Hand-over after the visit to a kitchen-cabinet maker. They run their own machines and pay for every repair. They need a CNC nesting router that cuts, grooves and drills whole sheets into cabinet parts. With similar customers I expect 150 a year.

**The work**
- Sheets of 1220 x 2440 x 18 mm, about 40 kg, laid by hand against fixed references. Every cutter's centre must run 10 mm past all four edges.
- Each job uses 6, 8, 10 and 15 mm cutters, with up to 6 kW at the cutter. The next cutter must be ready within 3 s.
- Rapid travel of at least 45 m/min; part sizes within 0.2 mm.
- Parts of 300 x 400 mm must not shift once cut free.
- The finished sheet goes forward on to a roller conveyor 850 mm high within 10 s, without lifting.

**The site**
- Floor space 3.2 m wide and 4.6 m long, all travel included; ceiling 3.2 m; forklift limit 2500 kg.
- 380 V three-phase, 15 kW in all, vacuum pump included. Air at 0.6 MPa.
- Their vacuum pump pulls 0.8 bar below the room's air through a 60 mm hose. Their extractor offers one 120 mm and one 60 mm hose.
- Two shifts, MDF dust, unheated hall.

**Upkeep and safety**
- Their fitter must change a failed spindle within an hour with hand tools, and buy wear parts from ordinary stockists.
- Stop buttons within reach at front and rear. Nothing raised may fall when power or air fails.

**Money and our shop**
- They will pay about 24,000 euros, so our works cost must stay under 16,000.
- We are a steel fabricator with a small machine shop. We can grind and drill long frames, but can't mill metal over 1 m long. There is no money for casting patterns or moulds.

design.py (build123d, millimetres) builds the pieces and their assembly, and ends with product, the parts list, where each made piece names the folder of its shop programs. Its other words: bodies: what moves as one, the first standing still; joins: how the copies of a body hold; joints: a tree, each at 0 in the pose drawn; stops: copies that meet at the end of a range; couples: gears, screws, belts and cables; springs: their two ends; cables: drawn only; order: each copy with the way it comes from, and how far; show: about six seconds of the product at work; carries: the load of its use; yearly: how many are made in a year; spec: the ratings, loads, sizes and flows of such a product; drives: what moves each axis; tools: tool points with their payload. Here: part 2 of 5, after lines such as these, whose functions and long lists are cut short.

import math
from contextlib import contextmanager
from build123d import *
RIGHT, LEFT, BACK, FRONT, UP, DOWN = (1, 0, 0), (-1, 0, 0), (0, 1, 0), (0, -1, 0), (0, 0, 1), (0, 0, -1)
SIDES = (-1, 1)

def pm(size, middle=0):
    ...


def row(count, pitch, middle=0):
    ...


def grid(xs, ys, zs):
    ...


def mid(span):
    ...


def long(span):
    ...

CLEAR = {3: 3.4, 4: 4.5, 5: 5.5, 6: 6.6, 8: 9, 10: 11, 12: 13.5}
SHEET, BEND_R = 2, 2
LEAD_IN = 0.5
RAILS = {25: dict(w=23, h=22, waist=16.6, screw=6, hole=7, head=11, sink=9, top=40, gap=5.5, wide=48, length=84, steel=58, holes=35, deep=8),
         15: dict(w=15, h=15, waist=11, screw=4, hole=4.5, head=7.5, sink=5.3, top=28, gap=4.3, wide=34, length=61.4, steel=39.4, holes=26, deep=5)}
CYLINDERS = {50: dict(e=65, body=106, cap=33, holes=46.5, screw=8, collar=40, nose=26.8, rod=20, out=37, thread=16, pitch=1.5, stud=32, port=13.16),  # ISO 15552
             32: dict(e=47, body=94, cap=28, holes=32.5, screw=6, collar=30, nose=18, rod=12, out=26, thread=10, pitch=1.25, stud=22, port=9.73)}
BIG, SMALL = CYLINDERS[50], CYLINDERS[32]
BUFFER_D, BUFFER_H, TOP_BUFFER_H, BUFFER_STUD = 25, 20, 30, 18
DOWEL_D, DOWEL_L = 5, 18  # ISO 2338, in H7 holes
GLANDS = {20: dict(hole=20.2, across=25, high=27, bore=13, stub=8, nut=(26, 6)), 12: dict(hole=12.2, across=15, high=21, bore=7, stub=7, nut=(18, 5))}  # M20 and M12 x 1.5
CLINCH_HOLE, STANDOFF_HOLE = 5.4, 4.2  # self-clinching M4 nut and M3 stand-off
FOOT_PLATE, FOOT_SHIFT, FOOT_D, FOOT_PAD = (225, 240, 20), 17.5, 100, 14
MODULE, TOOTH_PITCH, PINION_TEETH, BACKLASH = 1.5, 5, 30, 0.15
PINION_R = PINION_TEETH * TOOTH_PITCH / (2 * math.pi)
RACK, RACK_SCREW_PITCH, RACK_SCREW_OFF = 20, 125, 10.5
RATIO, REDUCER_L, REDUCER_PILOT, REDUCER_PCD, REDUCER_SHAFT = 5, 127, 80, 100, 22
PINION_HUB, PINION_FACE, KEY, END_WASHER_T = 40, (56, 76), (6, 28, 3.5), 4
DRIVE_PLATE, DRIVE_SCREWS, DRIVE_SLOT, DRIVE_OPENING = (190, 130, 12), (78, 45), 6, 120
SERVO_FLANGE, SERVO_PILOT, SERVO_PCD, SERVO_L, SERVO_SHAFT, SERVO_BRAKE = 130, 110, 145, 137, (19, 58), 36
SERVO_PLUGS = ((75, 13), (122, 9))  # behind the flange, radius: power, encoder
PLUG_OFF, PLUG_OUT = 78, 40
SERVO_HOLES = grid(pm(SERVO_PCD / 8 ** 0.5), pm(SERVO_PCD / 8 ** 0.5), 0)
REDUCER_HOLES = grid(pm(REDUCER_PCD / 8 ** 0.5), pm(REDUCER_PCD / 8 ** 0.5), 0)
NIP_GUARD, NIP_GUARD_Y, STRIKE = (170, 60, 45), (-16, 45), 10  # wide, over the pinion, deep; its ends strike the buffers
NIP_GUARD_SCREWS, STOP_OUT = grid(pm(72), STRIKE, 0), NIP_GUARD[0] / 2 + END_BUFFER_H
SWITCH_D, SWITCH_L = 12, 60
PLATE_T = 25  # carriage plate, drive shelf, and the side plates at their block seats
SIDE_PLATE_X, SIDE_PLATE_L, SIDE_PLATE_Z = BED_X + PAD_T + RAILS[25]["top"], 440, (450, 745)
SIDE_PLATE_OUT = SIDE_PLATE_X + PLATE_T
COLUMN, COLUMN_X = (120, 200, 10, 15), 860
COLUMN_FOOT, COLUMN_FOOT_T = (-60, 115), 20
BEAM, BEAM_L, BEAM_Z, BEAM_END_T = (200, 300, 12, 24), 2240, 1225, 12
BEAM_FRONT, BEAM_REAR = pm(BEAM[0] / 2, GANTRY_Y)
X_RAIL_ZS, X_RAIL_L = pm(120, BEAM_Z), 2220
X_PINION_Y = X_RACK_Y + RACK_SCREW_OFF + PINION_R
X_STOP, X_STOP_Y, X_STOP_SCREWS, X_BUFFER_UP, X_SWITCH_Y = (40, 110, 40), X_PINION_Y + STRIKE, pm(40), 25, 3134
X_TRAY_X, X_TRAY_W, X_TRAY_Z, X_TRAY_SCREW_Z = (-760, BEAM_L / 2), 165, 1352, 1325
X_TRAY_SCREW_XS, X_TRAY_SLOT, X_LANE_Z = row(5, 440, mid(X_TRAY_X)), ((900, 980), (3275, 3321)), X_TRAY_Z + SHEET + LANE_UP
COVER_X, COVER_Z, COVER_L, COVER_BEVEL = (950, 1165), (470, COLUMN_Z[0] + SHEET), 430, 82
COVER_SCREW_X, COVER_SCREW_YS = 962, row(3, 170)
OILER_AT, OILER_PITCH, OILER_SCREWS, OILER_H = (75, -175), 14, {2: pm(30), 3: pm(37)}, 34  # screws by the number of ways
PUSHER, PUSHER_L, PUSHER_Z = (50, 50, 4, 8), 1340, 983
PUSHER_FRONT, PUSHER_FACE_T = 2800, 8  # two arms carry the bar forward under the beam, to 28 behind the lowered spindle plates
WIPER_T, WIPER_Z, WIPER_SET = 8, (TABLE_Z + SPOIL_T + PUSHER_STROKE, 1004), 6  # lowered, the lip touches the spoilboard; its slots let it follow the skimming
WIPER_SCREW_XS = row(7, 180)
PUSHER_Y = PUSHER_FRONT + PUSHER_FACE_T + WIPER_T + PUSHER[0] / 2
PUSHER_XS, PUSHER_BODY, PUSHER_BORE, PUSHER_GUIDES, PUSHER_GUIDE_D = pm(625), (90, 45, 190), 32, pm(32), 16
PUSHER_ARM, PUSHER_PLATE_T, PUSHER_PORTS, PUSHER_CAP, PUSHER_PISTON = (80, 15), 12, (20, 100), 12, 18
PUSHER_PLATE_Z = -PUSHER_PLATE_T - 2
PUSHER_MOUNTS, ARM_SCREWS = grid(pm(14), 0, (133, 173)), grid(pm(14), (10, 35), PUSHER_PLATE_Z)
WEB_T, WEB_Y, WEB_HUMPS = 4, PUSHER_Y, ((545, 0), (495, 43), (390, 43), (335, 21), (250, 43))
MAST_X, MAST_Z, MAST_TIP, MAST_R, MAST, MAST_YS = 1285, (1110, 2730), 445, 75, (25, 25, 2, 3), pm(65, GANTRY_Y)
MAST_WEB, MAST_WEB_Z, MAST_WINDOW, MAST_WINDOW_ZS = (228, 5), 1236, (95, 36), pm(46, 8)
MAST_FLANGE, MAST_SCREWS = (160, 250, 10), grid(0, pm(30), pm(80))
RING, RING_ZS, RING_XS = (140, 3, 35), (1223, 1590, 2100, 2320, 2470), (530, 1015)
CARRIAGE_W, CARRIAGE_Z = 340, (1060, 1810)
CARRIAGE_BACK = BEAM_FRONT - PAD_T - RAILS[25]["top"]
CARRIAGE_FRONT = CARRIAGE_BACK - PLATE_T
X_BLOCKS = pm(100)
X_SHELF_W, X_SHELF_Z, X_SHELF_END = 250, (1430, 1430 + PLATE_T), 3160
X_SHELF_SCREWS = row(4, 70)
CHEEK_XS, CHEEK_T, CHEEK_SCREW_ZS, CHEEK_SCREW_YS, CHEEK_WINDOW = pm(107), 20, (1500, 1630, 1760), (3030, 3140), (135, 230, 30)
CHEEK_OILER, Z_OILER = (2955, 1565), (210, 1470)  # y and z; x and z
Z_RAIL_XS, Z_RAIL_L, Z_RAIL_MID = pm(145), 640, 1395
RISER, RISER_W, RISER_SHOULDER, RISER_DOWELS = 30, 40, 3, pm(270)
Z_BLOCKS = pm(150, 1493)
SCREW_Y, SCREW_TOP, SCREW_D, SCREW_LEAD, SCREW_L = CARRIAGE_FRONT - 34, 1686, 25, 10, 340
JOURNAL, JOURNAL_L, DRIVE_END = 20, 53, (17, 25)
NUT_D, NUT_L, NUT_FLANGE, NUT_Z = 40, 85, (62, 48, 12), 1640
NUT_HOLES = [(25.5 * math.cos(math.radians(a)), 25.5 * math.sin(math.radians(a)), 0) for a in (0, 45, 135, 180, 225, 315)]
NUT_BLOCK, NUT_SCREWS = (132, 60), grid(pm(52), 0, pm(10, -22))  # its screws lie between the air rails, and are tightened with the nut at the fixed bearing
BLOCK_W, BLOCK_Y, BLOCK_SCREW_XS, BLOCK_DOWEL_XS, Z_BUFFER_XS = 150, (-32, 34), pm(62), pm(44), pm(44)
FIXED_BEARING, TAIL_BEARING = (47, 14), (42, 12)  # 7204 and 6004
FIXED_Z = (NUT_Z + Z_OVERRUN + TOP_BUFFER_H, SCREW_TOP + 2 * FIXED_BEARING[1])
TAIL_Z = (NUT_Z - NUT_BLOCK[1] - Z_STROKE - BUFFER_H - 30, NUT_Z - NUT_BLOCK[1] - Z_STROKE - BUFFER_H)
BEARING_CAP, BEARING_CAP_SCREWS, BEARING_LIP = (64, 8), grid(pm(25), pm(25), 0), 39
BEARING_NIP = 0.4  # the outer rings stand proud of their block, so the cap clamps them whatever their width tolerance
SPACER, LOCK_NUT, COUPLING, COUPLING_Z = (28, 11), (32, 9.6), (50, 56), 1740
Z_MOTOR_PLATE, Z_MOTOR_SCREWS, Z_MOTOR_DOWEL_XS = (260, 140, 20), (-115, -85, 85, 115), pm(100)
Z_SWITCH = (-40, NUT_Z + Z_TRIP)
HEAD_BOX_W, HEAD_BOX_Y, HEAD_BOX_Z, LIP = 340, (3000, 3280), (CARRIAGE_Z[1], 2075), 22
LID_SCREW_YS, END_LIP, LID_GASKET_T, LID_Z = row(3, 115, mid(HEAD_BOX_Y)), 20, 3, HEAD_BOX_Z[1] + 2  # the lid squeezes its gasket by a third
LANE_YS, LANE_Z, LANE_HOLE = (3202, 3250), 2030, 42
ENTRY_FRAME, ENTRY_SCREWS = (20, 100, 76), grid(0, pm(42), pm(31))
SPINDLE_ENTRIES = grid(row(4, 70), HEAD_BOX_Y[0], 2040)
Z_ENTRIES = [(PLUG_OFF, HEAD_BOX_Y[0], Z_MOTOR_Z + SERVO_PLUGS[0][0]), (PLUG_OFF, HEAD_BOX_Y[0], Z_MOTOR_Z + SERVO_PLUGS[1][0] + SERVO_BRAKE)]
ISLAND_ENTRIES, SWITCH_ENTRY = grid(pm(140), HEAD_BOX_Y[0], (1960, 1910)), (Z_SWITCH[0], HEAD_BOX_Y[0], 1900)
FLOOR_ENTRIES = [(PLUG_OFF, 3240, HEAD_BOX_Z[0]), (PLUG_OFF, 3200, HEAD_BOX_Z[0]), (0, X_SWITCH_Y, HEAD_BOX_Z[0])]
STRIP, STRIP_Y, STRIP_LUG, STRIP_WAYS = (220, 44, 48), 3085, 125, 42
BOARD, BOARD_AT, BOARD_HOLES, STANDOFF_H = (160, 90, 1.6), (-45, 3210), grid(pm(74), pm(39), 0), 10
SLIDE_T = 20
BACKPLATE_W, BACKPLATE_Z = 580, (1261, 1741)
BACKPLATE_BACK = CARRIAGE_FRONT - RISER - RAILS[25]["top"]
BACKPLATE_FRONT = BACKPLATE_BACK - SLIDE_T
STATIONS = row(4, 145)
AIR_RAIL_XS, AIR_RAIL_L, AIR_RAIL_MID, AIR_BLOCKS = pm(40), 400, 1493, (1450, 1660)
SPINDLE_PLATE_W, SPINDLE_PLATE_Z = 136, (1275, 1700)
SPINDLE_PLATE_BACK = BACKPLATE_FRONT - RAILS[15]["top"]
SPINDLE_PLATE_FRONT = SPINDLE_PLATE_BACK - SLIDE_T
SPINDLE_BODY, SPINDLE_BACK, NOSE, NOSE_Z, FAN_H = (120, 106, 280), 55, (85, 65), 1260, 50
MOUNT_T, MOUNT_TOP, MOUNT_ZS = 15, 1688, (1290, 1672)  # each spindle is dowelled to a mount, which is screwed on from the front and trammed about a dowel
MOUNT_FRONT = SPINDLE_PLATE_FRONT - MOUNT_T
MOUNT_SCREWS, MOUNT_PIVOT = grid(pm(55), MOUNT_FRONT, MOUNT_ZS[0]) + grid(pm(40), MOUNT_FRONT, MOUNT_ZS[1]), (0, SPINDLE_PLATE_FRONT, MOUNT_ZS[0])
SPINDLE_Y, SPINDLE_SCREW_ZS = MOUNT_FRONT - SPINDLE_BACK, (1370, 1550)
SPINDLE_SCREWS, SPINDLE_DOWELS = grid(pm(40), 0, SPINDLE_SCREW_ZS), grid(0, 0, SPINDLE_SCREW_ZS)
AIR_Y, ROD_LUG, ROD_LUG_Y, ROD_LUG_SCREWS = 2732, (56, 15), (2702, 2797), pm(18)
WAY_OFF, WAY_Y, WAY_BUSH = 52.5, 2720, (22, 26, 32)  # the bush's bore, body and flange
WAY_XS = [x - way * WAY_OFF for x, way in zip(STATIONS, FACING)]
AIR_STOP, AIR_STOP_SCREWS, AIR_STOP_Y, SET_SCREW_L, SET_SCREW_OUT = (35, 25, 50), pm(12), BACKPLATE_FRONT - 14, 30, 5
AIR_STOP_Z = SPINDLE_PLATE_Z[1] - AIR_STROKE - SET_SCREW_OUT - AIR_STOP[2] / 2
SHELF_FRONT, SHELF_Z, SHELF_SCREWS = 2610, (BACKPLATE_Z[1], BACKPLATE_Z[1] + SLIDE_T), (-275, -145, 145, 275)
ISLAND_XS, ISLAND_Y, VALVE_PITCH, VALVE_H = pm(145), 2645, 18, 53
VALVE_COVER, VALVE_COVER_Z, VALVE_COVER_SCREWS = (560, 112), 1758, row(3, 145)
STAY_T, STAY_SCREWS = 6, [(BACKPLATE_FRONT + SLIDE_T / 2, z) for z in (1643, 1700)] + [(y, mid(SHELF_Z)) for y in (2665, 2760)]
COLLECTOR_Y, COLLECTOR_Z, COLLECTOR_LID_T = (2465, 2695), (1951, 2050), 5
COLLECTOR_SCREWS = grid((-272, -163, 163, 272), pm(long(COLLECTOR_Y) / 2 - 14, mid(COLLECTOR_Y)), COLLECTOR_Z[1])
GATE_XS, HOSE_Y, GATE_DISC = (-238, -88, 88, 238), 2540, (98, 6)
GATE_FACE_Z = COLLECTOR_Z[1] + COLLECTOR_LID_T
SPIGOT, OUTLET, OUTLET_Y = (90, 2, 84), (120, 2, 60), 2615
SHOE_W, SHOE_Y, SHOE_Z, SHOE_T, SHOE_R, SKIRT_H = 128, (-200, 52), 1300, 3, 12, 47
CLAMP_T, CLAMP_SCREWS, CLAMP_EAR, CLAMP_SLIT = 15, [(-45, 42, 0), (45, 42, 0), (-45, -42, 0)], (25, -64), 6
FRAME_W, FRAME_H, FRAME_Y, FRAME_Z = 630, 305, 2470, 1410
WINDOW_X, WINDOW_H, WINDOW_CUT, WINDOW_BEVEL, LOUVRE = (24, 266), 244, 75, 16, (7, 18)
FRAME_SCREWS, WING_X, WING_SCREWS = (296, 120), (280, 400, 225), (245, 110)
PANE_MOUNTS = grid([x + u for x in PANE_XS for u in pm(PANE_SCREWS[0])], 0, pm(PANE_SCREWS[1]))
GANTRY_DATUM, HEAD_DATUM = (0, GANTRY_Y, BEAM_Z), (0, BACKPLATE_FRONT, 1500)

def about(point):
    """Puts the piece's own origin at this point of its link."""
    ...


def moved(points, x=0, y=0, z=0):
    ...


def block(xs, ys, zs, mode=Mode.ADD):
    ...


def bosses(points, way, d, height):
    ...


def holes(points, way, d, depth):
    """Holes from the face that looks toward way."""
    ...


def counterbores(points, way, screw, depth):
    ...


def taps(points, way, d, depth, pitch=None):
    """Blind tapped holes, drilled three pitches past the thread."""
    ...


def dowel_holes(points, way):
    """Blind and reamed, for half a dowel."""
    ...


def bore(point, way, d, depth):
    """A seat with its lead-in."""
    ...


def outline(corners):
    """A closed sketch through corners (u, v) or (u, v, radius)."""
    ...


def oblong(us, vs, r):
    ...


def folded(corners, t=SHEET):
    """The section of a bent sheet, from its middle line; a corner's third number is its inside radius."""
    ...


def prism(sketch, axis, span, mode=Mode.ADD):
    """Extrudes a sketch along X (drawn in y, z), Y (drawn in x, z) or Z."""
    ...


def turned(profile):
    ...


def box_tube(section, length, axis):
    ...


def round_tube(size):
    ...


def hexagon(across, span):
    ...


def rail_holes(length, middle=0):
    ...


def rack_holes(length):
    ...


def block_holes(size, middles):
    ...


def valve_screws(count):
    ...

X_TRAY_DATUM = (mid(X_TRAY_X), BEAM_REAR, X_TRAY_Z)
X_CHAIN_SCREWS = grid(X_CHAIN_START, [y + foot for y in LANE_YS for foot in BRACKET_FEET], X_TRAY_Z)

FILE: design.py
def make_x_chain_tray():
    h = SHEET / 2
    with BuildPart() as tray:
        prism(folded([(h, X_TRAY_SCREW_Z - X_TRAY_Z - 15), (h, h), (X_TRAY_W, h), (X_TRAY_W, 30)]), "X", pm(long(X_TRAY_X) / 2))
        with about(X_TRAY_DATUM):
            holes(grid(X_TRAY_SCREW_XS, BEAM_REAR, X_TRAY_SCREW_Z), FRONT, CLEAR[6], SHEET)
            holes(X_CHAIN_SCREWS, DOWN, CLEAR[4], SHEET)
            prism(oblong(*X_TRAY_SLOT, 8), "Z", (X_TRAY_Z, X_TRAY_Z + SHEET), Mode.SUBTRACT)  # for the cables of the right column
    return tray.part


def make_drive_plate():
    w, h, t = DRIVE_PLATE
    with BuildSketch() as slots:  # they set the mesh
        with GridLocations(2 * DRIVE_SCREWS[0], 2 * DRIVE_SCREWS[1], 2, 2):
            SlotCenterToCenter(DRIVE_SLOT, CLEAR[10], rotation=90)
    with BuildPart() as plate:
        prism(oblong(pm(w / 2), pm(h / 2), 6), "Z", (0, t))
        bore((0, 0, 0), DOWN, REDUCER_PILOT, t)
        holes(REDUCER_HOLES, DOWN, CLEAR[6], t)
        prism(slots.sketch, "Z", (0, t), Mode.SUBTRACT)
    return plate.part


def make_pinion_guard():
    (w, slot, deep), (near, far) = NIP_GUARD, NIP_GUARD_Y
    half = [(w / 2, far, 12), (w / 2, near, 3), (slot / 2, near, 3), (slot / 2, slot / 2, 28)]
    with BuildPart() as guard:
        prism(outline(half + [(-c[0], *c[1:]) for c in half[::-1]]), "Z", (0, deep))
        taps(NIP_GUARD_SCREWS, DOWN, 8, 16)
    return guard.part


COVER_DATUM = (mid(COVER_X), 0, mid(COVER_Z))


def make_drive_cover():
    x, z = COVER_X[1] - SHEET / 2, COVER_Z[1] - SHEET / 2
    with BuildPart() as cover, about(COVER_DATUM):
        prism(folded([(COVER_X[0], z), (x - COVER_BEVEL, z), (x, z - COVER_BEVEL), (x, COVER_Z[0])]), "Y", pm(COVER_L / 2 - SHEET))
        holes(grid(COVER_SCREW_X, COVER_SCREW_YS, COVER_Z[1]), UP, CLEAR[6], SHEET)
    return cover.part


def make_drive_cover_end():
    x, z, notch, under = COVER_X[1], COVER_Z[1], COLUMN_X + COLUMN_FOOT[1] + 1, SIDE_PLATE_Z[1] - 1
    with BuildPart() as end, about(COVER_DATUM):
        prism(outline([(SIDE_PLATE_OUT + 2, COVER_Z[0]), (x, COVER_Z[0]), (x, z - COVER_BEVEL - 0.5), (x - COVER_BEVEL - 0.5, z), (notch, z), (notch, under), (SIDE_PLATE_OUT + 2, under)]), "Y", pm(SHEET / 2))
    return end.part


def make_pusher_bar():
    with BuildPart() as bar:
        add(box_tube(PUSHER, PUSHER_L - 2 * WEB_T, "X"))
        holes(grid(WIPER_SCREW_XS, PUSHER[0] / 2, 0), BACK, CLEAR[6], PUSHER[0])
    return bar.part


def make_pusher_arm():
    w, t = PUSHER_ARM
    with BuildPart() as arm:
        block(pm(w / 2), (PUSHER_Y + PUSHER[0] / 2 - BEAM_REAR, PUSHER_BODY[1]), (PUSHER_PLATE_Z - t, PUSHER_PLATE_Z))
        holes(ARM_SCREWS, UP, CLEAR[8], t)
    return arm.part


def make_pusher_face():
    with BuildPart() as face:
        block(pm(PUSHER_L / 2), (0, PUSHER_FACE_T), pm(PUSHER[1] / 2))
        holes(grid(WIPER_SCREW_XS, 0, 0), FRONT, 6, PUSHER_FACE_T)
    return face.part


def make_pusher_lip():
    with BuildSketch() as slots:
        with Locations(*grid(WIPER_SCREW_XS, WIPER_SET / 2, 0)):
            SlotCenterToCenter(WIPER_SET, WIPER_T, rotation=90)
    with BuildPart() as lip:
        block(pm(PUSHER_L / 2), (0, WIPER_T), [z - PUSHER_Z for z in WIPER_Z])
        prism(slots.sketch, "Y", (0, WIPER_T), Mode.SUBTRACT)
    return lip.part


def make_pusher_end():
    with BuildPart() as end:
        prism(oblong(pm(PUSHER[0] / 2), pm(PUSHER[1] / 2), PUSHER[3]), "X", pm(WEB_T / 2))
    return end.part


def make_pusher_web():
    half = [WEB_HUMPS[0]] + [(x, z, 60) for x, z in WEB_HUMPS[1:]]
    with BuildPart() as web:
        prism(outline(half + [(-c[0], *c[1:]) for c in half[::-1]]), "Y", pm(WEB_T / 2))
    return web.part


def make_mast_tube():
    w, h, wall, r = MAST
    with BuildPart() as tube:
        with BuildLine() as path:
            FilletPolyline((0, 0, 0), (0, 0, long(MAST_Z)), (MAST_TIP - MAST_X, 0, long(MAST_Z)), radius=MAST_R)
        with BuildSketch():
            RectangleRounded(w, h, r)
            RectangleRounded(w - 2 * wall, h - 2 * wall, r - wall, mode=Mode.SUBTRACT)
        sweep(path=path.line)
    return tube.part


def make_mast_rung():
    return box_tube(MAST, long(MAST_YS) - MAST[1], "Y")


def make_hose_ring():
    return round_tube(RING)


def make_mast_web():
    length, ys = MAST_X - MAST[0] / 2 - BEAM_L / 2 - MAST_FLANGE[2], pm(MAST_WEB[1] / 2)
    with BuildPart() as web:
        block((0, length), ys, pm(MAST_WEB[0] / 2))
        for z in MAST_WINDOW_ZS:
            prism(oblong((length - 10 - MAST_WINDOW[0], length - 10), pm(MAST_WINDOW[1] / 2, z), 3), "Y", ys, Mode.SUBTRACT)
    return web.part


def make_mast_flange():
    w, h, t = MAST_FLANGE
    with BuildPart() as plate:
        prism(oblong(pm(w / 2), pm(h / 2, MAST_WEB_Z - BEAM_Z), 5), "X", (0, t))
        holes(MAST_SCREWS, LEFT, CLEAR[10], t)
    return plate.part


# ================================================================ carriage
X_BLOCK_SCREWS = grid(block_holes(25, X_BLOCKS), CARRIAGE_FRONT, block_holes(25, X_RAIL_ZS))
SHELF_AND_CHEEK_SCREWS = grid(X_SHELF_SCREWS, CARRIAGE_FRONT, mid(X_SHELF_Z)) + grid(CHEEK_XS, CARRIAGE_FRONT, CHEEK_SCREW_ZS)
Z_BLOCK_MOUNTS = grid(BLOCK_SCREW_XS, CARRIAGE_BACK, (mid(FIXED_Z), mid(TAIL_Z)))
Z_MOTOR_MOUNTS, Z_MOTOR_DOWELS = (grid(xs, CARRIAGE_FRONT + PLATE_T / 2, CARRIAGE_Z[1]) for xs in (Z_MOTOR_SCREWS, Z_MOTOR_DOWEL_XS))
CARRIAGE_DOWELS = grid(BLOCK_DOWEL_XS, CARRIAGE_FRONT, (mid(FIXED_Z), mid(TAIL_Z))) + grid(Z_RAIL_XS, CARRIAGE_FRONT, [Z_RAIL_MID + z for z in RISER_DOWELS])
BLOCK_EDGE, DATUM_PROUD = (RAILS[25]["wide"] + DOWEL_D) / 2, 4  # the blocks of each master rail are set against two dowels
X_DATUM_DOWELS = grid(X_BLOCKS, CARRIAGE_BACK, X_RAIL_ZS[1] + BLOCK_EDGE)


def make_carriage_plate():
    with BuildPart() as plate, about(HEAD_DATUM):
        block(pm(CARRIAGE_W / 2), (CARRIAGE_FRONT, CARRIAGE_BACK), CARRIAGE_Z)
        counterbores(X_BLOCK_SCREWS, FRONT, 6, PLATE_T)
        counterbores(SHELF_AND_CHEEK_SCREWS, FRONT, 8, PLATE_T)
        counterbores(Z_BLOCK_MOUNTS, BACK, 8, PLATE_T)
        holes(grid(Z_RAIL_XS, CARRIAGE_FRONT, rail_holes(Z_RAIL_L, Z_RAIL_MID)), FRONT, 6, PLATE_T)
        holes([(Z_SWITCH[0], CARRIAGE_FRONT, Z_SWITCH[1])], FRONT, SWITCH_D, PLATE_T)
        taps(Z_MOTOR_MOUNTS, UP, 8, 18)
        holes(CARRIAGE_DOWELS, FRONT, DOWEL_D, PLATE_T)
        holes(X_DATUM_DOWELS, BACK, DOWEL_D, PLATE_T)
        dowel_holes(Z_MOTOR_DOWELS, UP)
    return plate.part


def make_drive_shelf():
    low, top = X_SHELF_Z
    with BuildPart() as shelf, about((0, X_PINION_Y, low)):
        block(pm(X_SHELF_W / 2), (CARRIAGE_BACK, X_SHELF_END), X_SHELF_Z)
        holes([(0, X_PINION_Y, top)], UP, DRIVE_OPENING, PLATE_T)
        holes(grid(pm(DRIVE_SCREWS[0]), pm(DRIVE_SCREWS[1], X_PINION_Y), top), UP, 10, PLATE_T)
        counterbores(moved(NIP_GUARD_SCREWS, y=X_PINION_Y, z=top), UP, 8, PLATE_T)
        holes([(0, X_SWITCH_Y, top)], UP, SWITCH_D, PLATE_T)
        counterbores(grid(CHEEK_XS, CHEEK_SCREW_YS, low), DOWN, 8, PLATE_T)
        taps(grid(X_SHELF_SCREWS, CARRIAGE_BACK, mid(X_SHELF_Z)), FRONT, 8, 22)
    return shelf.part


CHEEK_DATUM = (0, CARRIAGE_BACK, X_SHELF_Z[1])


def make_carriage_cheek():
    ys, zs, (w, h, r) = (CARRIAGE_BACK, X_SHELF_END), (X_SHELF_Z[1], CARRIAGE_Z[1]), CHEEK_WINDOW
    with BuildPart() as cheek, about(CHEEK_DATUM):
        block(pm(CHEEK_T / 2), ys, zs)
        prism(oblong(pm(w / 2, mid(ys)), pm(h / 2, mid(zs)), r), "X", pm(CHEEK_T / 2), Mode.SUBTRACT)
        taps(grid(0, ys[0], CHEEK_SCREW_ZS), FRONT, 8, 22)
        taps(grid(0, CHEEK_SCREW_YS, zs[0]), DOWN, 8, 22)
        taps(grid(0, CHEEK_SCREW_YS, zs[1]), UP, 6, 14)
        holes(grid(CHEEK_T / 2, CHEEK_OILER[0], [CHEEK_OILER[1] + z for z in OILER_SCREWS[3]]), RIGHT, 6, CHEEK_T)
    return cheek.part


def make_rail_riser():
    with BuildPart() as riser:
        block(pm(Z_RAIL_L / 2), pm(RISER_W / 2), (0, RISER))
        block(pm(Z_RAIL_L / 2), (RAILS[25]["w"] / 2, RISER_W / 2), (RISER, RISER + RISER_SHOULDER))  # the rail's datum edge
        holes(grid(rail_holes(Z_RAIL_L), 0, RISER), UP, CLEAR[6], RISER)
        holes(grid(RISER_DOWELS, 0, RISER), UP, DOWEL_D, RISER)
    return riser.part


def make_z_motor_plate():
    w, d, t = Z_MOTOR_PLATE
    with BuildPart() as plate:
        prism(oblong(pm(w / 2), pm(d / 2), 6), "Z", (0, t))
        bore((0, 0, t), UP, SERVO_PILOT, t)
        holes(moved(SERVO_HOLES, z=t), UP, 8, t)
        holes([(x, y - SCREW_Y, t) for x, y, _ in Z_MOTOR_MOUNTS], UP, CLEAR[8], t)
        holes([(x, y - SCREW_Y, t) for x, y, _ in Z_MOTOR_DOWELS], UP, DOWEL_D, t)
    return plate.part


def make_bearing_block():
    h = long(FIXED_Z) - BEARING_NIP
    with BuildPart() as housing:
        block(pm(BLOCK_W / 2), BLOCK_Y, (0, h))
        bore((0, 0, h), UP, FIXED_BEARING[0], 2 * FIXED_BEARING[1] - BEARING_NIP)
        holes([(0, 0, h)], UP, BEARING_LIP, h)
        taps(moved(BEARING_CAP_SCREWS, z=h), UP, 6, 14)
        taps(grid(Z_BUFFER_XS, 0, 0), DOWN, 6, BUFFER_STUD + 2)
        taps(grid(BLOCK_SCREW_XS, BLOCK_Y[1], long(FIXED_Z) / 2), BACK, 8, 18)
        dowel_holes(grid(BLOCK_DOWEL_XS, BLOCK_Y[1], long(FIXED_Z) / 2), BACK)
    return housing.part


def make_bearing_cap():
    w, t = BEARING_CAP
    with BuildPart() as cap:
        prism(oblong(pm(w / 2), pm(w / 2), 6), "Z", (0, t))
        holes([(0, 0, t)], UP, BEARING_LIP, t)
        holes(moved(BEARING_CAP_SCREWS, z=t), UP, CLEAR[6], t)
    return cap.part


def make_bearing_spacer():
    r, inner, h = SPACER[0] / 2, JOURNAL / 2 + 0.05, SPACER[1]
    return turned([(inner, 0), (r, 0), (r, h - LEAD_IN), (r - LEAD_IN, h), (inner + LEAD_IN, h), (inner, h - LEAD_IN)])


def make_tail_block():
    h = long(TAIL_Z)
    with BuildPart() as housing:
        block(pm(BLOCK_W / 2), BLOCK_Y, (0, h))
        bore((0, 0, h), UP, TAIL_BEARING[0], h)
        taps(grid(Z_BUFFER_XS, 0, h), UP, 6, BUFFER_STUD + 2)
        taps(grid(BLOCK_SCREW_XS, BLOCK_Y[1], h / 2), BACK, 8, 18)
        dowel_holes(grid(BLOCK_DOWEL_XS, BLOCK_Y[1], h / 2), BACK)
    return housing.part


def make_nut_block():
    (w, h), front = NUT_BLOCK, BACKPLATE_BACK - SCREW_Y
    with BuildPart() as housing:
        block(pm(w / 2), (front, BLOCK_Y[1] - 4), (-h, 0))
        bore((0, 0, 0), UP, NUT_D, h)
        taps(NUT_HOLES, UP, 6, 16)
        taps(moved(NUT_SCREWS, y=front), FRONT, 8, 18)
    return housing.part


BOX_DATUM = (0, mid(HEAD_BOX_Y), HEAD_BOX_Z[0])
BOX_MOUNTS = grid(CHEEK_XS, CHEEK_SCREW_YS, HEAD_BOX_Z[0] + SHEET)
END_LIP_YS = pm((long(HEAD_BOX_Y) - END_LIP) / 2 - SHEET, mid(HEAD_BOX_Y))
BOX_LID_SCREWS, END_LIP_SCREWS = grid(pm(HEAD_BOX_W / 2 - 14), LID_SCREW_YS, HEAD_BOX_Z[1]), grid(0, END_LIP_YS, HEAD_BOX_Z[1])
ENTRY_DATUM = (HEAD_BOX_W / 2, mid(LANE_YS), LANE_Z)
BOARD_POSTS = moved(BOARD_HOLES, *BOARD_AT, HEAD_BOX_Z[0] + SHEET)
STRIP_MOUNTS = grid(pm(STRIP_LUG), STRIP_Y, HEAD_BOX_Z[0] + SHEET)
WALL_GLANDS, FLOOR_GLANDS = {20: SPINDLE_ENTRIES + Z_ENTRIES + ISLAND_ENTRIES, 12: [SWITCH_ENTRY]}, {20: FLOOR_ENTRIES[:2], 12: FLOOR_ENTRIES[2:]}


def make_terminal_box():
    x, low, top = (HEAD_BOX_W - SHEET) / 2, HEAD_BOX_Z[0] + SHEET / 2, HEAD_BOX_Z[1] - SHEET / 2
    with BuildPart() as box, about(BOX_DATUM):
        prism(folded([(LIP - x, top), (-x, top), (-x, low), (x, low), (x, top), (x - LIP, top)]), "Y", (HEAD_BOX_Y[0] + SHEET, HEAD_BOX_Y[1] - SHEET))
        holes(grid(HEAD_BOX_W / 2, LANE_YS, LANE_Z), RIGHT, LANE_HOLE, SHEET)
        for size, points in FLOOR_GLANDS.items():
            holes(points, DOWN, GLANDS[size]["hole"], SHEET)
        holes(BOX_MOUNTS, UP, CLEAR[6], SHEET)
        holes(BOX_LID_SCREWS + STRIP_MOUNTS, UP, CLINCH_HOLE, SHEET)
        holes(moved(ENTRY_SCREWS, *ENTRY_DATUM), RIGHT, CLINCH_HOLE, SHEET)
        holes(BOARD_POSTS, UP, STANDOFF_HOLE, SHEET)
    return box.part


def make_terminal_box_lip():
    with BuildPart() as lip:
        block(pm((HEAD_BOX_W - SHEET) / 2 - LIP), pm(END_LIP / 2), (-SHEET, 0))
        holes([(0, 0, 0)], UP, CLINCH_HOLE, SHEET)
    return lip.part


def box_wall(ys, entries):
    with BuildPart() as wall, about(BOX_DATUM):
        prism(oblong(pm(HEAD_BOX_W / 2), HEAD_BOX_Z, BEND_R + SHEET), "Y", ys)
        for size, points in entries.items():
            holes(points, FRONT, GLANDS[size]["hole"], SHEET)
    return wall.part


def make_terminal_box_front():
    return box_wall((HEAD_BOX_Y[0], HEAD_BOX_Y[0] + SHEET), WALL_GLANDS)


def make_terminal_box_back():
    return box_wall((HEAD_BOX_Y[1] - SHEET, HEAD_BOX_Y[1]), {})


def make_terminal_box_lid():
    with BuildPart() as lid, about(BOX_DATUM):
        prism(oblong(pm(HEAD_BOX_W / 2), HEAD_BOX_Y, 4), "Z", (LID_Z, LID_Z + SHEET))
        holes([(x, y, LID_Z) for x, y, _ in BOX_LID_SCREWS + END_LIP_SCREWS], DOWN, CLEAR[4], SHEET)
    return lid.part


def make_head_board():
    w, d, t = BOARD
    with BuildPart() as board:
        block(pm(w / 2), pm(d / 2), (0, t))
        holes(BOARD_HOLES, DOWN, 3.2, t)
    return board.part


# ================================================================ Z slide
Z_BLOCK_SCREWS = grid(block_holes(25, Z_RAIL_XS), BACKPLATE_FRONT, block_holes(25, Z_BLOCKS))
NUT_BLOCK_SCREWS = moved(NUT_SCREWS, y=BACKPLATE_FRONT, z=NUT_Z)
SHELF_MOUNTS = grid(SHELF_SCREWS, BACKPLATE_FRONT + SLIDE_T / 2, SHELF_Z[0])
WING_MOUNTS = grid(pm(WING_SCREWS[0]), BACKPLATE_BACK, pm(WING_SCREWS[1], FRAME_Z))
AIR_RAIL_LINES = [s + x for s in STATIONS for x in AIR_RAIL_XS]
AIR_STOP_MOUNTS = grid(STATIONS, BACKPLATE_FRONT, [AIR_STOP_Z + z for z in AIR_STOP_SCREWS])
Z_DATUM_DOWELS = grid(Z_RAIL_XS[0] - BLOCK_EDGE, BACKPLATE_BACK, Z_BLOCKS)
ISLAND_MOUNTS = grid([m + x for m in ISLAND_XS for x in valve_screws(4)], ISLAND_Y, SHELF_Z[1])


def cylinder_screws(xs, y, z, size=BIG):
    return [p for x in xs for p in grid(pm(size["holes"] / 2, x), pm(size["holes"] / 2, y), z)]


def make_backplate():
    with BuildPart() as plate, about(HEAD_DATUM):
        block(pm(BACKPLATE_W / 2), (BACKPLATE_FRONT, BACKPLATE_BACK), BACKPLATE_Z)
        counterbores(Z_BLOCK_SCREWS, FRONT, 6, SLIDE_T)
        counterbores(NUT_BLOCK_SCREWS, FRONT, 8, SLIDE_T)
        holes(grid(AIR_RAIL_LINES, BACKPLATE_FRONT, rail_holes(AIR_RAIL_L, AIR_RAIL_MID)), FRONT, 4, SLIDE_T)
        holes(AIR_STOP_MOUNTS, FRONT, 8, SLIDE_T)
        holes(WING_MOUNTS + grid(pm(Z_OILER[0]), BACKPLATE_BACK, [Z_OILER[1] + z for z in OILER_SCREWS[3]]), BACK, 6, SLIDE_T)
        holes(Z_DATUM_DOWELS, BACK, DOWEL_D, SLIDE_T)
        taps(SHELF_MOUNTS, UP, 8, 18)
        for side in SIDES:
            taps([(side * BACKPLATE_W / 2, y, z) for y, z in STAY_SCREWS[:2]], (side, 0, 0), 8, 16)
    return plate.part


def make_cylinder_shelf():
    top = SHELF_Z[1]
    with BuildPart() as shelf, about((0, AIR_Y, SHELF_Z[0])):
        block(pm(BACKPLATE_W / 2), (SHELF_FRONT, BACKPLATE_BACK), SHELF_Z)
        for x in STATIONS:
            bore((x, AIR_Y, top), UP, BIG["collar"] + 0.1, SLIDE_T)
        holes(cylinder_screws(STATIONS, AIR_Y, top) + moved(SHELF_MOUNTS, z=SLIDE_T), UP, CLEAR[8], SLIDE_T)
        holes(grid(WAY_XS, WAY_Y, top), UP, WAY_BUSH[1], SLIDE_T)
        holes(ISLAND_MOUNTS, UP, 6, SLIDE_T)
        taps(grid(VALVE_COVER_SCREWS, SHELF_FRONT, mid(SHELF_Z)), FRONT, 6, 12)
        for side in SIDES:
            taps([(side * BACKPLATE_W / 2, y, z) for y, z in STAY_SCREWS[2:]], (side, 0, 0), 8, 16)
    return shelf.part


def make_valve_cover():
    with BuildPart() as cover:
        prism(oblong(pm(VALVE_COVER[0] / 2), pm(VALVE_COVER[1] / 2), 4), "Y", (-SHEET, 0))
        holes(grid(VALVE_COVER_SCREWS, 0, mid(SHELF_Z) - VALVE_COVER_Z), BACK, CLEAR[6], SHEET)
    return cover.part


def make_air_stop():
    w, d, h = AIR_STOP
    with BuildPart() as stop:
        block(pm(w / 2), (-d, 0), pm(h / 2))
        counterbores(grid(0, -d, AIR_STOP_SCREWS), FRONT, 8, d)
    return stop.part


AIR_BLOCK_SCREWS = grid(block_holes(15, AIR_RAIL_XS), SPINDLE_PLATE_FRONT, block_holes(15, AIR_BLOCKS))
ROD_LUG_MOUNTS = grid(ROD_LUG_SCREWS, SPINDLE_PLATE_FRONT + SLIDE_T / 2, SPINDLE_PLATE_Z[1])


def make_spindle_plate():
    with BuildPart() as plate, about(HEAD_DATUM):
        block(pm(SPINDLE_PLATE_W / 2), (SPINDLE_PLATE_FRONT, SPINDLE_PLATE_BACK), SPINDLE_PLATE_Z)
        counterbores(AIR_BLOCK_SCREWS, FRONT, 4, SLIDE_T)
        holes(moved(MOUNT_SCREWS, y=MOUNT_T), FRONT, 8, SLIDE_T)
        holes([MOUNT_PIVOT], FRONT, DOWEL_D, SLIDE_T)
        taps(ROD_LUG_MOUNTS, UP, 8, 18)
    return plate.part


def make_spindle_mount():
    with BuildPart() as mount, about(HEAD_DATUM):
        block(pm(SPINDLE_PLATE_W / 2), (MOUNT_FRONT, SPINDLE_PLATE_FRONT), (SPINDLE_PLATE_Z[0], MOUNT_TOP))
        counterbores(MOUNT_SCREWS, FRONT, 8, MOUNT_T)
        counterbores(moved(SPINDLE_SCREWS, y=SPINDLE_PLATE_FRONT), BACK, 8, MOUNT_T)
        holes([MOUNT_PIVOT, *moved(SPINDLE_DOWELS, y=SPINDLE_PLATE_FRONT)], BACK, DOWEL_D, MOUNT_T)
    return mount.part


LUG_DATUM = (0, AIR_Y, SPINDLE_PLATE_Z[1] + ROD_LUG[1] / 2)


def make_rod_lug():
    (w, t), (front, back), low = ROD_LUG, ROD_LUG_Y, SPINDLE_PLATE_Z[1]
    ear_x, ear_y = SPINDLE_PLATE_W / 2, 2 * WAY_Y - front
    with BuildPart() as lug, about(LUG_DATUM):
        prism(outline([(-w / 2, front, 8), (ear_x, front, 8), (ear_x, ear_y, 8), (w / 2, ear_y, 8), (w / 2, back, 8), (-w / 2, back, 8)]), "Z", (low, low + t))
        holes([(0, AIR_Y, low)], DOWN, BIG["thread"] + 1, t)  # the rod is lined up before its nuts are tightened
        holes([(0, AIR_STOP_Y, low)], DOWN, 8, t)  # its set screw sets the tool's height
        holes([(WAY_OFF, WAY_Y, low)], DOWN, 20, t)  # M20 x 1.5, for the gland that grips the spindle's cable
        holes(ROD_LUG_MOUNTS, DOWN, CLEAR[8], t)
    return lug.part

def make_shoe_clamp():
    w, (ear, screw_y) = SHOE_W / 2 - 6, CLAMP_EAR
    half = [(w, SHOE_Y[1], 8), (w, -SPINDLE_BACK, 8), (ear, -SPINDLE_BACK), (ear, screw_y - 12, 4)]
    with BuildPart() as clamp:
        prism(outline(half + [(-c[0], *c[1:]) for c in half[::-1]]), "Z", (0, CLAMP_T))
        holes([(0, 0, 0)], DOWN, NOSE[0] + 0.1, CLAMP_T)
        block(pm(CLAMP_SLIT / 2), (screw_y - 12, 0), (0, CLAMP_T), Mode.SUBTRACT)
        holes(CLAMP_SCREWS, DOWN, 6, CLAMP_T)
        holes([(ear, screw_y, CLAMP_T / 2)], RIGHT, CLEAR[6], ear)
        holes([(-ear, screw_y, CLAMP_T / 2)], LEFT, 6, ear)
    return clamp.part


def make_shoe_top():
    with BuildPart() as top:
        prism(oblong(pm(SHOE_W / 2), SHOE_Y, SHOE_R), "Z", (-SHOE_T, 0))
        holes([(0, 0, 0)], UP, NOSE[0] + 1, SHOE_T)
        holes([(0, HOSE_Y - SPINDLE_Y, 0)], UP, SPIGOT[0] + 0.4, SHOE_T)
        holes(CLAMP_SCREWS, UP, CLEAR[6], SHOE_T)
    return top.part


def make_shoe_skirt():
    x, y = (SHOE_W - SHEET) / 2, (long(SHOE_Y) - SHEET) / 2
    with BuildPart() as skirt:
        prism(folded([(0.25, y), (x, y, SHOE_R - SHEET), (x, -y, SHOE_R - SHEET), (0.25, -y)]), "Z", (-SKIRT_H, 0))
    return skirt.part


def make_hose_spigot():
    return round_tube(SPIGOT)


def make_collector_outlet():
    return round_tube(OUTLET)


COLLECTOR_DATUM = (0, mid(COLLECTOR_Y), COLLECTOR_Z[0])


def make_collector():
    h = SHEET / 2
    front, back, low, top = COLLECTOR_Y[0] + h, COLLECTOR_Y[1] - h, COLLECTOR_Z[0] + h, COLLECTOR_Z[1] - h
    with BuildPart() as box, about(COLLECTOR_DATUM):
        prism(folded([(front + LIP, top), (front, top), (front, low), (back, low), (back, top), (back - LIP, top)]), "X", pm(BACKPLATE_W / 2))
        holes(grid(GATE_XS, HOSE_Y, COLLECTOR_Z[0]), DOWN, SPIGOT[0] + 0.4, SHEET)
        holes(COLLECTOR_SCREWS, UP, CLINCH_HOLE, SHEET)
    return box.part


def make_collector_stay():
    (front, back), (low, top), knee = COLLECTOR_Y, COLLECTOR_Z, SHELF_FRONT + 35
    with BuildPart() as stay, about(COLLECTOR_DATUM):
        prism(outline([(front, top), (front, low, 4), (knee, low, 20), (knee, SHELF_Z[0] - 10, 20), (BACKPLATE_FRONT - 10, STAY_SCREWS[0][1] - 25, 10), (BACKPLATE_BACK + 4, STAY_SCREWS[0][1] - 25, 6),
                       (BACKPLATE_BACK + 4, SHELF_Z[1] + 10, 20), (back, low, 20), (back, top)]), "X", pm(STAY_T / 2))
        holes([(STAY_T / 2, y, z) for y, z in STAY_SCREWS], RIGHT, CLEAR[8], STAY_T)
    return stay.part


def make_collector_lid():
    t = COLLECTOR_LID_T
    with BuildPart() as lid, about(COLLECTOR_DATUM):
        prism(oblong(pm(BACKPLATE_W / 2 + STAY_T), COLLECTOR_Y, 3), "Z", (COLLECTOR_Z[1], GATE_FACE_Z))
        holes(grid(GATE_XS, HOSE_Y, GATE_FACE_Z), UP, BIG["collar"] + 0.5, t)
        holes(cylinder_screws(GATE_XS, HOSE_Y, GATE_FACE_Z), UP, CLEAR[8], t)
        holes([(0, OUTLET_Y, GATE_FACE_Z)], UP, OUTLET[0] - 2 * OUTLET[1], t)
        holes(COLLECTOR_SCREWS, DOWN, 5.5, t)
    return lid.part


def make_gate_disc():
    d, t = GATE_DISC
    with BuildPart() as disc:
        bosses([(0, 0, 0)], UP, d, t)
        holes([(0, 0, t)], UP, BIG["thread"] + 0.5, t)
    return disc.part


def make_head_guard():
    (inner, outer), z, cut, b = WINDOW_X, WINDOW_H / 2, WINDOW_CUT, WINDOW_BEVEL
    with BuildSketch() as windows:
        add(outline([(inner + cut, z), (outer - b, z), (outer, z - b), (outer, cut - z), (outer - cut, -z), (inner + b, -z), (inner, b - z), (inner, z - cut)]))
        for k in range(3):  # louvres in the two cut corners
            drop = LOUVRE[0] / 2 + k * LOUVRE[1]
            length = cut - drop - 14
            with Locations((inner + length / 2, z - drop), (outer - length / 2, drop - z)):
                SlotOverall(length, LOUVRE[0])
        mirror(about=Plane.YZ)
    with BuildPart() as guard:
        prism(oblong(pm(FRAME_W / 2), pm(FRAME_H / 2), 2), "Y", (-SHEET, 0))
        prism(windows.sketch, "Y", (-SHEET, 0), Mode.SUBTRACT)
        holes(grid(pm(FRAME_SCREWS[0]), 0, pm(FRAME_SCREWS[1])), BACK, CLEAR[4], SHEET)
        holes(PANE_MOUNTS, BACK, CLINCH_HOLE, SHEET)
    return guard.part


WING_DATUM = (FRAME_W / 2, FRAME_Y, 0)


def make_guard_wing():
    start, out, end = WING_X
    front, back, side = FRAME_Y + SHEET / 2, BACKPLATE_BACK + SHEET / 2, out - SHEET / 2
    with BuildPart() as wing, about(WING_DATUM):
        prism(folded([(start, front), (FRAME_W / 2, front), (side, front + side - FRAME_W / 2), (side, back), (end, back)]), "Z", pm(FRAME_H / 2))
        holes(grid(FRAME_SCREWS[0], FRAME_Y, pm(FRAME_SCREWS[1])), FRONT, CLINCH_HOLE, SHEET)
        holes(grid(WING_SCREWS[0], BACKPLATE_BACK, pm(WING_SCREWS[1])), FRONT, CLEAR[6], SHEET)
    return wing.part


# ================================================================ bought parts
ORIGIN = [(0, 0, 0)]


def shank(d, length):
    tip = min(0.6, 0.12 * d)
    return [(0, -length), (d / 2 - tip, -length), (d / 2, tip - length), (d / 2, 0)]


def socket_screw(profile, key, depth):
    with BuildPart() as screw:
        add(turned(profile))
        with BuildSketch(Plane.XY.offset(profile[-1][1])):
            RegularPolygon(key / 2, 6, major_radius=False)
        extrude(amount=-depth, mode=Mode.SUBTRACT)
    return screw.part


def make_cap_screw(d, length):  # ISO 4762
    head, key = {3: (5.5, 2.5), 4: (7, 3), 5: (8.5, 4), 6: (10, 5), 8: (13, 6), 10: (16, 8)}[d]
    return socket_screw(shank(d, length) + [(head / 2, 0), (head / 2, 0.9 * d), (0.45 * head, d), (0, d)], key, 0.55 * d)


def make_button_screw(d, length):  # ISO 7380
    head, high, key = {4: (7.6, 2.2, 2.5), 6: (10.5, 3.3, 4)}[d]
    return socket_screw(shank(d, length) + [(head / 2, 0), (head / 2, 0.15 * high), (0.42 * head, 0.6 * high), (0.25 * head, high), (0, high)], key, 0.6 * high)


def make_hexagon_bolt(d, length):  # ISO 4017
    across, high = {12: (18, 7.5)}[d]
    with BuildPart() as bolt:
        add(turned(shank(d, length) + [(0, 0)]))
        hexagon(across, (0, high))
    return bolt.part


def make_set_screw(d, length):  # ISO 4026
    return socket_screw(shank(d, length) + [(0, 0)], d / 2, 0.6 * d)


def make_nut(d, across, high):
    with BuildPart() as nut:
        hexagon(across, (0, high))
        holes(ORIGIN, DOWN, d, high)
    return nut.part


def make_washer(inner, outer, t):
    return round_tube((outer, (outer - inner) / 2, t))


def make_dowel(d, length):  # ISO 2338
    r, c = d / 2, d / 10
    return turned([(0, 0), (r - c, 0), (r, c), (r, length - c), (r - c, length), (0, length)])


def make_weld_stud(length):  # ISO 13918
    return turned([(0, 0), (3.75, 0), (3.75, 1), (3, 1), (3, length), (0, length)])


def make_nylon_nut():  # ISO 7040, M6
    with BuildPart() as nut:
        add(make_nut(6, 10, 5.2))
        add(turned([(3, 5.2), (4.7, 5.2), (4, 7), (3, 7)]))
    return nut.part


RING_TERMINAL_BARE_HOLE = 6.4  # hole in the palm
RING_TERMINAL_BARE_B = 10  # palm width
RING_TERMINAL_BARE_T = 1.7  # palm thickness
RING_TERMINAL_BARE_L = 23  # length overall
RING_TERMINAL_BARE_TUBE = 5.5  # tube diameter
RING_TERMINAL_BARE_INNER = 3.8  # tube bore
RING_TERMINAL_BARE_BARREL = 8  # tube length for the crimp


def make_ring_terminal_bare_lug():
    end = RING_TERMINAL_BARE_L - RING_TERMINAL_BARE_B / 2
    with BuildPart() as lug:
        with BuildSketch():
            Circle(RING_TERMINAL_BARE_B / 2)
            with Locations((RING_TERMINAL_BARE_B / 4, 0)):
                Rectangle(RING_TERMINAL_BARE_B / 2 + 0.2, RING_TERMINAL_BARE_B)
            Circle(RING_TERMINAL_BARE_HOLE / 2, mode=Mode.SUBTRACT)
        extrude(amount=RING_TERMINAL_BARE_T)
        with BuildSketch(Plane.YZ.offset(RING_TERMINAL_BARE_B / 2)):  # the flat palm opens into the tube
            with Locations((0, RING_TERMINAL_BARE_T / 2)):
                RectangleRounded(RING_TERMINAL_BARE_B, RING_TERMINAL_BARE_T, 0.2 * RING_TERMINAL_BARE_T)
        with BuildSketch(Plane.YZ.offset(end - RING_TERMINAL_BARE_BARREL)):
            with Locations((0, RING_TERMINAL_BARE_TUBE / 2)):
                RectangleRounded(RING_TERMINAL_BARE_TUBE, RING_TERMINAL_BARE_TUBE, RING_TERMINAL_BARE_TUBE / 2 - 0.02)
        loft()
        with BuildSketch(Plane.YZ.offset(end - RING_TERMINAL_BARE_BARREL)):
            with Locations((0, RING_TERMINAL_BARE_TUBE / 2)):
                Circle(RING_TERMINAL_BARE_TUBE / 2)
        extrude(amount=RING_TERMINAL_BARE_BARREL)
        with BuildSketch(Plane.YZ.offset(end)):
            with Locations((0, RING_TERMINAL_BARE_TUBE / 2)):
                Circle(RING_TERMINAL_BARE_INNER / 2)
        extrude(amount=-RING_TERMINAL_BARE_BARREL, mode=Mode.SUBTRACT)
        with Locations((end - RING_TERMINAL_BARE_BARREL + 1.3, 0, RING_TERMINAL_BARE_TUBE)):
            Cylinder(0.8, RING_TERMINAL_BARE_TUBE, mode=Mode.SUBTRACT)  # to see that the wire is home
    return lug.part


def make_clinch_nut():
    return turned([(2, -0.9), (CLINCH_HOLE / 2, -0.9), (CLINCH_HOLE / 2, 0), (3.95, 0), (3.95, 2), (2, 2)])


def make_standoff():
    return make_washer(3, STANDOFF_HOLE, SHEET + STANDOFF_H)


def make_levelling_foot():
    with BuildPart() as foot:
        add(turned([(0, 0), (FOOT_D / 2, 0), (FOOT_D / 2, 6), (20, FOOT_PAD), (10, FOOT_PAD), (10, 90), (0, 90)]))
        hexagon(24, (FOOT_PAD, FOOT_PAD + 8))
    return foot.part


def make_buffer(d, h, thread, stud):
    r = d / 2
    return turned([(0, -stud), (thread / 2, -stud), (thread / 2, 0), (r, 0), (r, h - 2), (r - 2, h), (0, h)])


def rail_section(size, play):
    s = RAILS[size]
    w, n, h = s["w"] / 2 + play, s["waist"] / 2 + play, s["h"]
    half = [(w, -play), (w, h * 0.45), (n, h * 0.58), (n, h * 0.68), (w, h * 0.8), (w, h * 0.95 + play), (w - h * 0.05, h + play)]
    return outline(half + [(-y, z) for y, z in half[::-1]])


def make_rail(size, length):
    s = RAILS[size]
    with BuildPart() as rail:
        prism(rail_section(size, 0), "X", pm(length / 2))
        with Locations(*grid(rail_holes(length), 0, s["h"])):
            CounterBoreHole(s["hole"] / 2, s["head"] / 2, s["sink"], s["h"])
    return rail.part


def rail_block_holes(size):
    return grid(block_holes(size, [0]), block_holes(size, [0]), RAILS[size]["top"])


def make_rail_block(size):
    s = RAILS[size]
    with BuildPart() as carriage:
        block(pm(s["steel"] / 2), pm(s["wide"] / 2), (s["gap"], s["top"]))
        block(pm(s["length"] / 2), pm(s["wide"] / 2 - 0.7), (s["gap"], s["top"] - 1.5))  # end caps with wipers
        prism(rail_section(size, 0.01), "X", pm(s["length"] / 2), Mode.SUBTRACT)
        holes(rail_block_holes(size), UP, s["screw"], s["deep"])
    return carriage.part


def make_rack(length):
    slope, root = math.tan(math.radians(20)), 1.25 * MODULE
    gap = TOOTH_PITCH / 4 + BACKLASH / 2
    points = [(length / 2, MODULE - RACK), (-length / 2, MODULE - RACK), (-length / 2, -root)]
    for x in row(round(length / TOOTH_PITCH), TOOTH_PITCH):
        left, right = x - TOOTH_PITCH / 2 + gap, x + TOOTH_PITCH / 2 - gap
        points += [(left - root * slope, -root), (left + MODULE * slope, MODULE), (right - MODULE * slope, MODULE), (right + root * slope, -root)]
    with BuildPart() as rack:
        prism(outline(points + [(length / 2, -root)]), "Z", (0, RACK))
        counterbores(grid(rack_holes(length), -RACK_SCREW_OFF, RACK), UP, 6, RACK)
    return rack.part


def make_pinion():
    angle = math.radians(20)
    involute = lambda a: math.tan(a) - a
    base, points = PINION_R * math.cos(angle), []
    flank = [(r, (TOOTH_PITCH / 4 - BACKLASH / 2) / PINION_R + involute(angle) - involute(math.acos(min(base / r, 1)))) for r in (PINION_R + k * MODULE for k in (-1.25, -0.6, 0, 0.5, 1))]
    for k in range(PINION_TEETH):
        middle = 2 * math.pi * k / PINION_TEETH - math.pi / 2
        points += [(r * math.cos(middle + side * a), r * math.sin(middle + side * a)) for side in SIDES for r, a in flank[::-side]]
    with BuildPart() as pinion:
        prism(outline(points), "Z", PINION_FACE)
        bosses([(0, 0, PINION_HUB)], UP, 36, PINION_FACE[0] - PINION_HUB)
        holes([(0, 0, PINION_FACE[1])], UP, REDUCER_SHAFT, PINION_FACE[1] - PINION_HUB)
        block(pm(KEY[0] / 2), (0, REDUCER_SHAFT / 2 + 2.8), (PINION_HUB, PINION_FACE[1]), Mode.SUBTRACT)
    return pinion.part


KEY_SPAN, KEY_FLOOR = pm(KEY[1] / 2, PINION_HUB + 17), REDUCER_SHAFT / 2 - KEY[2]


def make_key():  # DIN 6885 B
    with BuildPart() as key:
        block(pm(KEY[0] / 2), (KEY_FLOOR, KEY_FLOOR + KEY[0]), KEY_SPAN)
    return key.part


def make_reducer_housing():
    with BuildPart() as housing:
        prism(oblong(pm(45), pm(45), 6), "Z", (-16, 0))
        add(turned([(0, -80), (44, -80), (44, 0), (REDUCER_PILOT / 2 - 0.02, 0), (REDUCER_PILOT / 2 - 0.02, 29), (REDUCER_PILOT / 2 - 1, 30), (0, 30)]))
        prism(oblong(pm(SERVO_FLANGE / 2), pm(SERVO_FLANGE / 2), 10), "Z", (-REDUCER_L, -80))
        add(turned([(0, -REDUCER_L), (SERVO_PILOT / 2, -REDUCER_L), (SERVO_PILOT / 2, 7 - REDUCER_L), (20.05, 7 - REDUCER_L), (20.05, -50), (30.5, -50), (30.5, -10), (15.03, -10), (15.03, 30), (0, 30)]), mode=Mode.SUBTRACT)
        holes([(14.5, -SERVO_FLANGE / 2, 22 - REDUCER_L)], FRONT, 9, SERVO_FLANGE / 2)  # for the clamp hub's key
        holes(REDUCER_HOLES, UP, 6, 15)
        holes(moved(SERVO_HOLES, z=-REDUCER_L), DOWN, 8, 20)
    return housing.part


def make_reducer_input():
    r, end = SERVO_SHAFT[0] / 2, SERVO_SHAFT[1] + 2 - REDUCER_L
    with BuildPart() as hub:
        add(turned([(r, 10 - REDUCER_L), (20, 10 - REDUCER_L), (20, -50), (25, -49.9), (25, -45), (0, -45), (0, end), (r, end)]))
        block((0, 20), pm(0.75), (10 - REDUCER_L, 40 - REDUCER_L), Mode.SUBTRACT)  # slit of the clamp hub
        holes([(14.5, -15, 22 - REDUCER_L)], FRONT, 7, 10)
    return hub.part


def make_reducer_output():
    r, end = REDUCER_SHAFT / 2, PINION_FACE[1] - 1
    with BuildPart() as shaft:
        add(turned([(0, -44.9), (30, -44.9), (30, -10.05), (15, -10.05), (15, PINION_HUB), (r, PINION_HUB), (r, end - 1), (r - 1, end), (0, end)]))
        block(pm(KEY[0] / 2), (KEY_FLOOR, r), KEY_SPAN, Mode.SUBTRACT)
        holes([(0, 0, end)], UP, 8, 20)
    return shaft.part


def servo_plug(k, brake):
    return (0, PLUG_OFF, -SERVO_PLUGS[k][0] - brake * k)


def make_servo_stator(brake=0):
    length, half, cut = SERVO_L + brake, SERVO_FLANGE / 2 - 5, 30
    with BuildPart() as stator:
        prism(oblong(pm(SERVO_FLANGE / 2), pm(SERVO_FLANGE / 2), 10), "Z", (-12, 0))
        bosses(ORIGIN, UP, SERVO_PILOT - 0.04, 6)
        prism(outline([(half, cut), (cut, half), (-cut, half), (-half, cut), (-half, -cut), (-cut, -half), (cut, -half), (half, -cut)]), "Z", (32 - length, -12))
        bosses([(0, 0, -length)], UP, 88, 32)  # encoder cover
        for k, (_, r) in enumerate(SERVO_PLUGS):  # angled, keyed plugs
            x, y, z = servo_plug(k, brake)
            bosses([(x, y, z)], FRONT, 2 * r - 3, 40)
            bosses([(-r, y, z)], RIGHT, 2 * r, PLUG_OUT + r)
        add(turned([(0, 8 - length), (10.03, 8 - length), (10.03, -95), (36, -95), (36, -15), (10.03, -15), (10.03, 6), (0, 6)]), mode=Mode.SUBTRACT)
        holes(SERVO_HOLES, UP, CLEAR[8], 12)
    return stator.part


def make_servo_rotor(brake=0):
    r, end = SERVO_SHAFT[0] / 2, SERVO_SHAFT[1]
    return turned([(0, 10 - SERVO_L - brake), (10, 10 - SERVO_L - brake), (10, -94.95), (35.5, -94.95), (35.5, -15.05), (10, -15.05), (10, 7), (r, 7), (r, end - 1), (r - 1, end), (0, end)])


def make_ball_screw():
    r, j, d, low = SCREW_D / 2, JOURNAL / 2, DRIVE_END[0] / 2, -SCREW_L - TAIL_BEARING[1]
    return turned([(0, low - 4), (j, low - 4), (j, low - 1.3), (j - 0.5, low - 1.3), (j - 0.5, low), (j, low), (j, -SCREW_L), (r, -SCREW_L), (r, 0), (j, 0), (j, JOURNAL_L),
                   (d, JOURNAL_L), (d, JOURNAL_L + DRIVE_END[1]), (0, JOURNAL_L + DRIVE_END[1])])


def make_ball_nut():
    d, flats, t = NUT_FLANGE
    with BuildPart() as nut:
        bosses(ORIGIN, UP, d, t)
        block(pm(d / 2), pm(flats / 2), (0, t), Mode.INTERSECT)
        bosses(ORIGIN, DOWN, NUT_D - 0.02, NUT_L - t)
        holes(NUT_HOLES, DOWN, CLEAR[6], t)
        holes([(0, 0, t)], UP, SCREW_D, NUT_L)
    return nut.part


def make_inner_ring(track, size):
    r, (low, high) = track / 2, pm(1.5, size[1] / 2)
    return turned([(JOURNAL / 2, 0), (r, 0), (r, low), (r + 0.5, low), (r + 0.5, high), (r, high), (r, size[1]), (JOURNAL / 2, size[1])])


def make_outer_ring(track, size):
    r, (low, high) = track / 2 + 0.05, pm(1.55, size[1] / 2)
    return turned([(size[0] / 2, 0), (r, 0), (r, low), (r + 0.5, low), (r + 0.5, high), (r, high), (r, size[1]), (size[0] / 2, size[1])])


def make_circlip():  # DIN 471
    r = JOURNAL / 2 - 0.5
    with BuildPart() as ring:
        with BuildSketch():
            with Locations((0, 0.5)):
                Circle(r + 2.1)
            with Locations((0, -r - 1)):
                Rectangle(11.6, 4.4)
            Circle(r, mode=Mode.SUBTRACT)
            Rectangle(3.6, 2 * r, align=(Align.CENTER, Align.MAX), mode=Mode.SUBTRACT)
            with Locations(*[(x, -r - 1.4) for x in pm(3.8)]):
                Circle(1, mode=Mode.SUBTRACT)
        extrude(amount=1.2)
    return ring.part


def make_lock_nut():
    d, h = LOCK_NUT
    with BuildPart() as nut:
        add(make_washer(JOURNAL, d, h))
        with PolarLocations(d / 2, 4):
            Box(4, 4, 2 * h, mode=Mode.SUBTRACT)
    return nut.part


def make_coupling():
    d, length = COUPLING
    with BuildPart() as coupling:
        add(turned([(DRIVE_END[0] / 2, 0), (d / 2, 0), (d / 2, 22), (d / 2 - 4, 22), (d / 2 - 4, length - 22), (d / 2, length - 22), (d / 2, length), (SERVO_SHAFT[0] / 2, length), (SERVO_SHAFT[0] / 2, length / 2), (DRIVE_END[0] / 2, length / 2)]))
        for z in (0, length - 20):  # slits of the two clamp hubs
            block((0, d / 2), pm(0.75), (z, z + 20), Mode.SUBTRACT)
        holes(grid(17, -19, (10, length - 10)), FRONT, 9, 12)
    return coupling.part


def cylinder_ports(size, stroke):
    return grid(0, size["e"] / 2, (-size["cap"] / 2, size["cap"] / 2 - size["body"] - stroke))


def make_cylinder_body(bore_d, stroke):
    s = CYLINDERS[bore_d]
    e, cap, length = s["e"] / 2, s["cap"], s["body"] + stroke
    with BuildSketch() as barrel:
        RectangleRounded(2 * e - 3, 2 * e - 3, e / 4)
        with PolarLocations(e - 1.5, 4):
            Rectangle(6, 5, mode=Mode.SUBTRACT)  # sensor slots
    with BuildPart() as body:
        for zs in ((-cap, 0), (-length, cap - length)):
            prism(oblong(pm(e), pm(e), e / 5), "Z", zs)
        prism(barrel.sketch, "Z", (cap - length, -cap))
        bosses(ORIGIN, UP, s["collar"], s["nose"])
        bosses([(0, 0, -length)], DOWN, s["collar"], 4)
        holes([(0, 0, -cap)], UP, bore_d, length - 2 * cap)
        holes([(0, 0, s["nose"])], UP, s["rod"] + 0.1, s["nose"] + cap)
        holes(cylinder_screws([0], 0, 0, s), UP, s["screw"], 16)
        holes(cylinder_screws([0], 0, -length, s), DOWN, s["screw"], 16)
        holes(cylinder_ports(s, stroke), BACK, s["port"], 10)
    return body.part


def make_cylinder_rod(bore_d, stroke):
    s = CYLINDERS[bore_d]
    low, r, tip = s["cap"] - s["body"] - stroke, s["thread"] / 2, s["out"] + s["stud"]
    top = -s["cap"] - stroke
    return turned([(0, low), (bore_d / 2 - 0.05, low), (bore_d / 2 - 0.05, top), (s["rod"] / 2, top), (s["rod"] / 2, s["out"]), (r, s["out"]), (r, tip - 1), (r - 1, tip), (0, tip)])
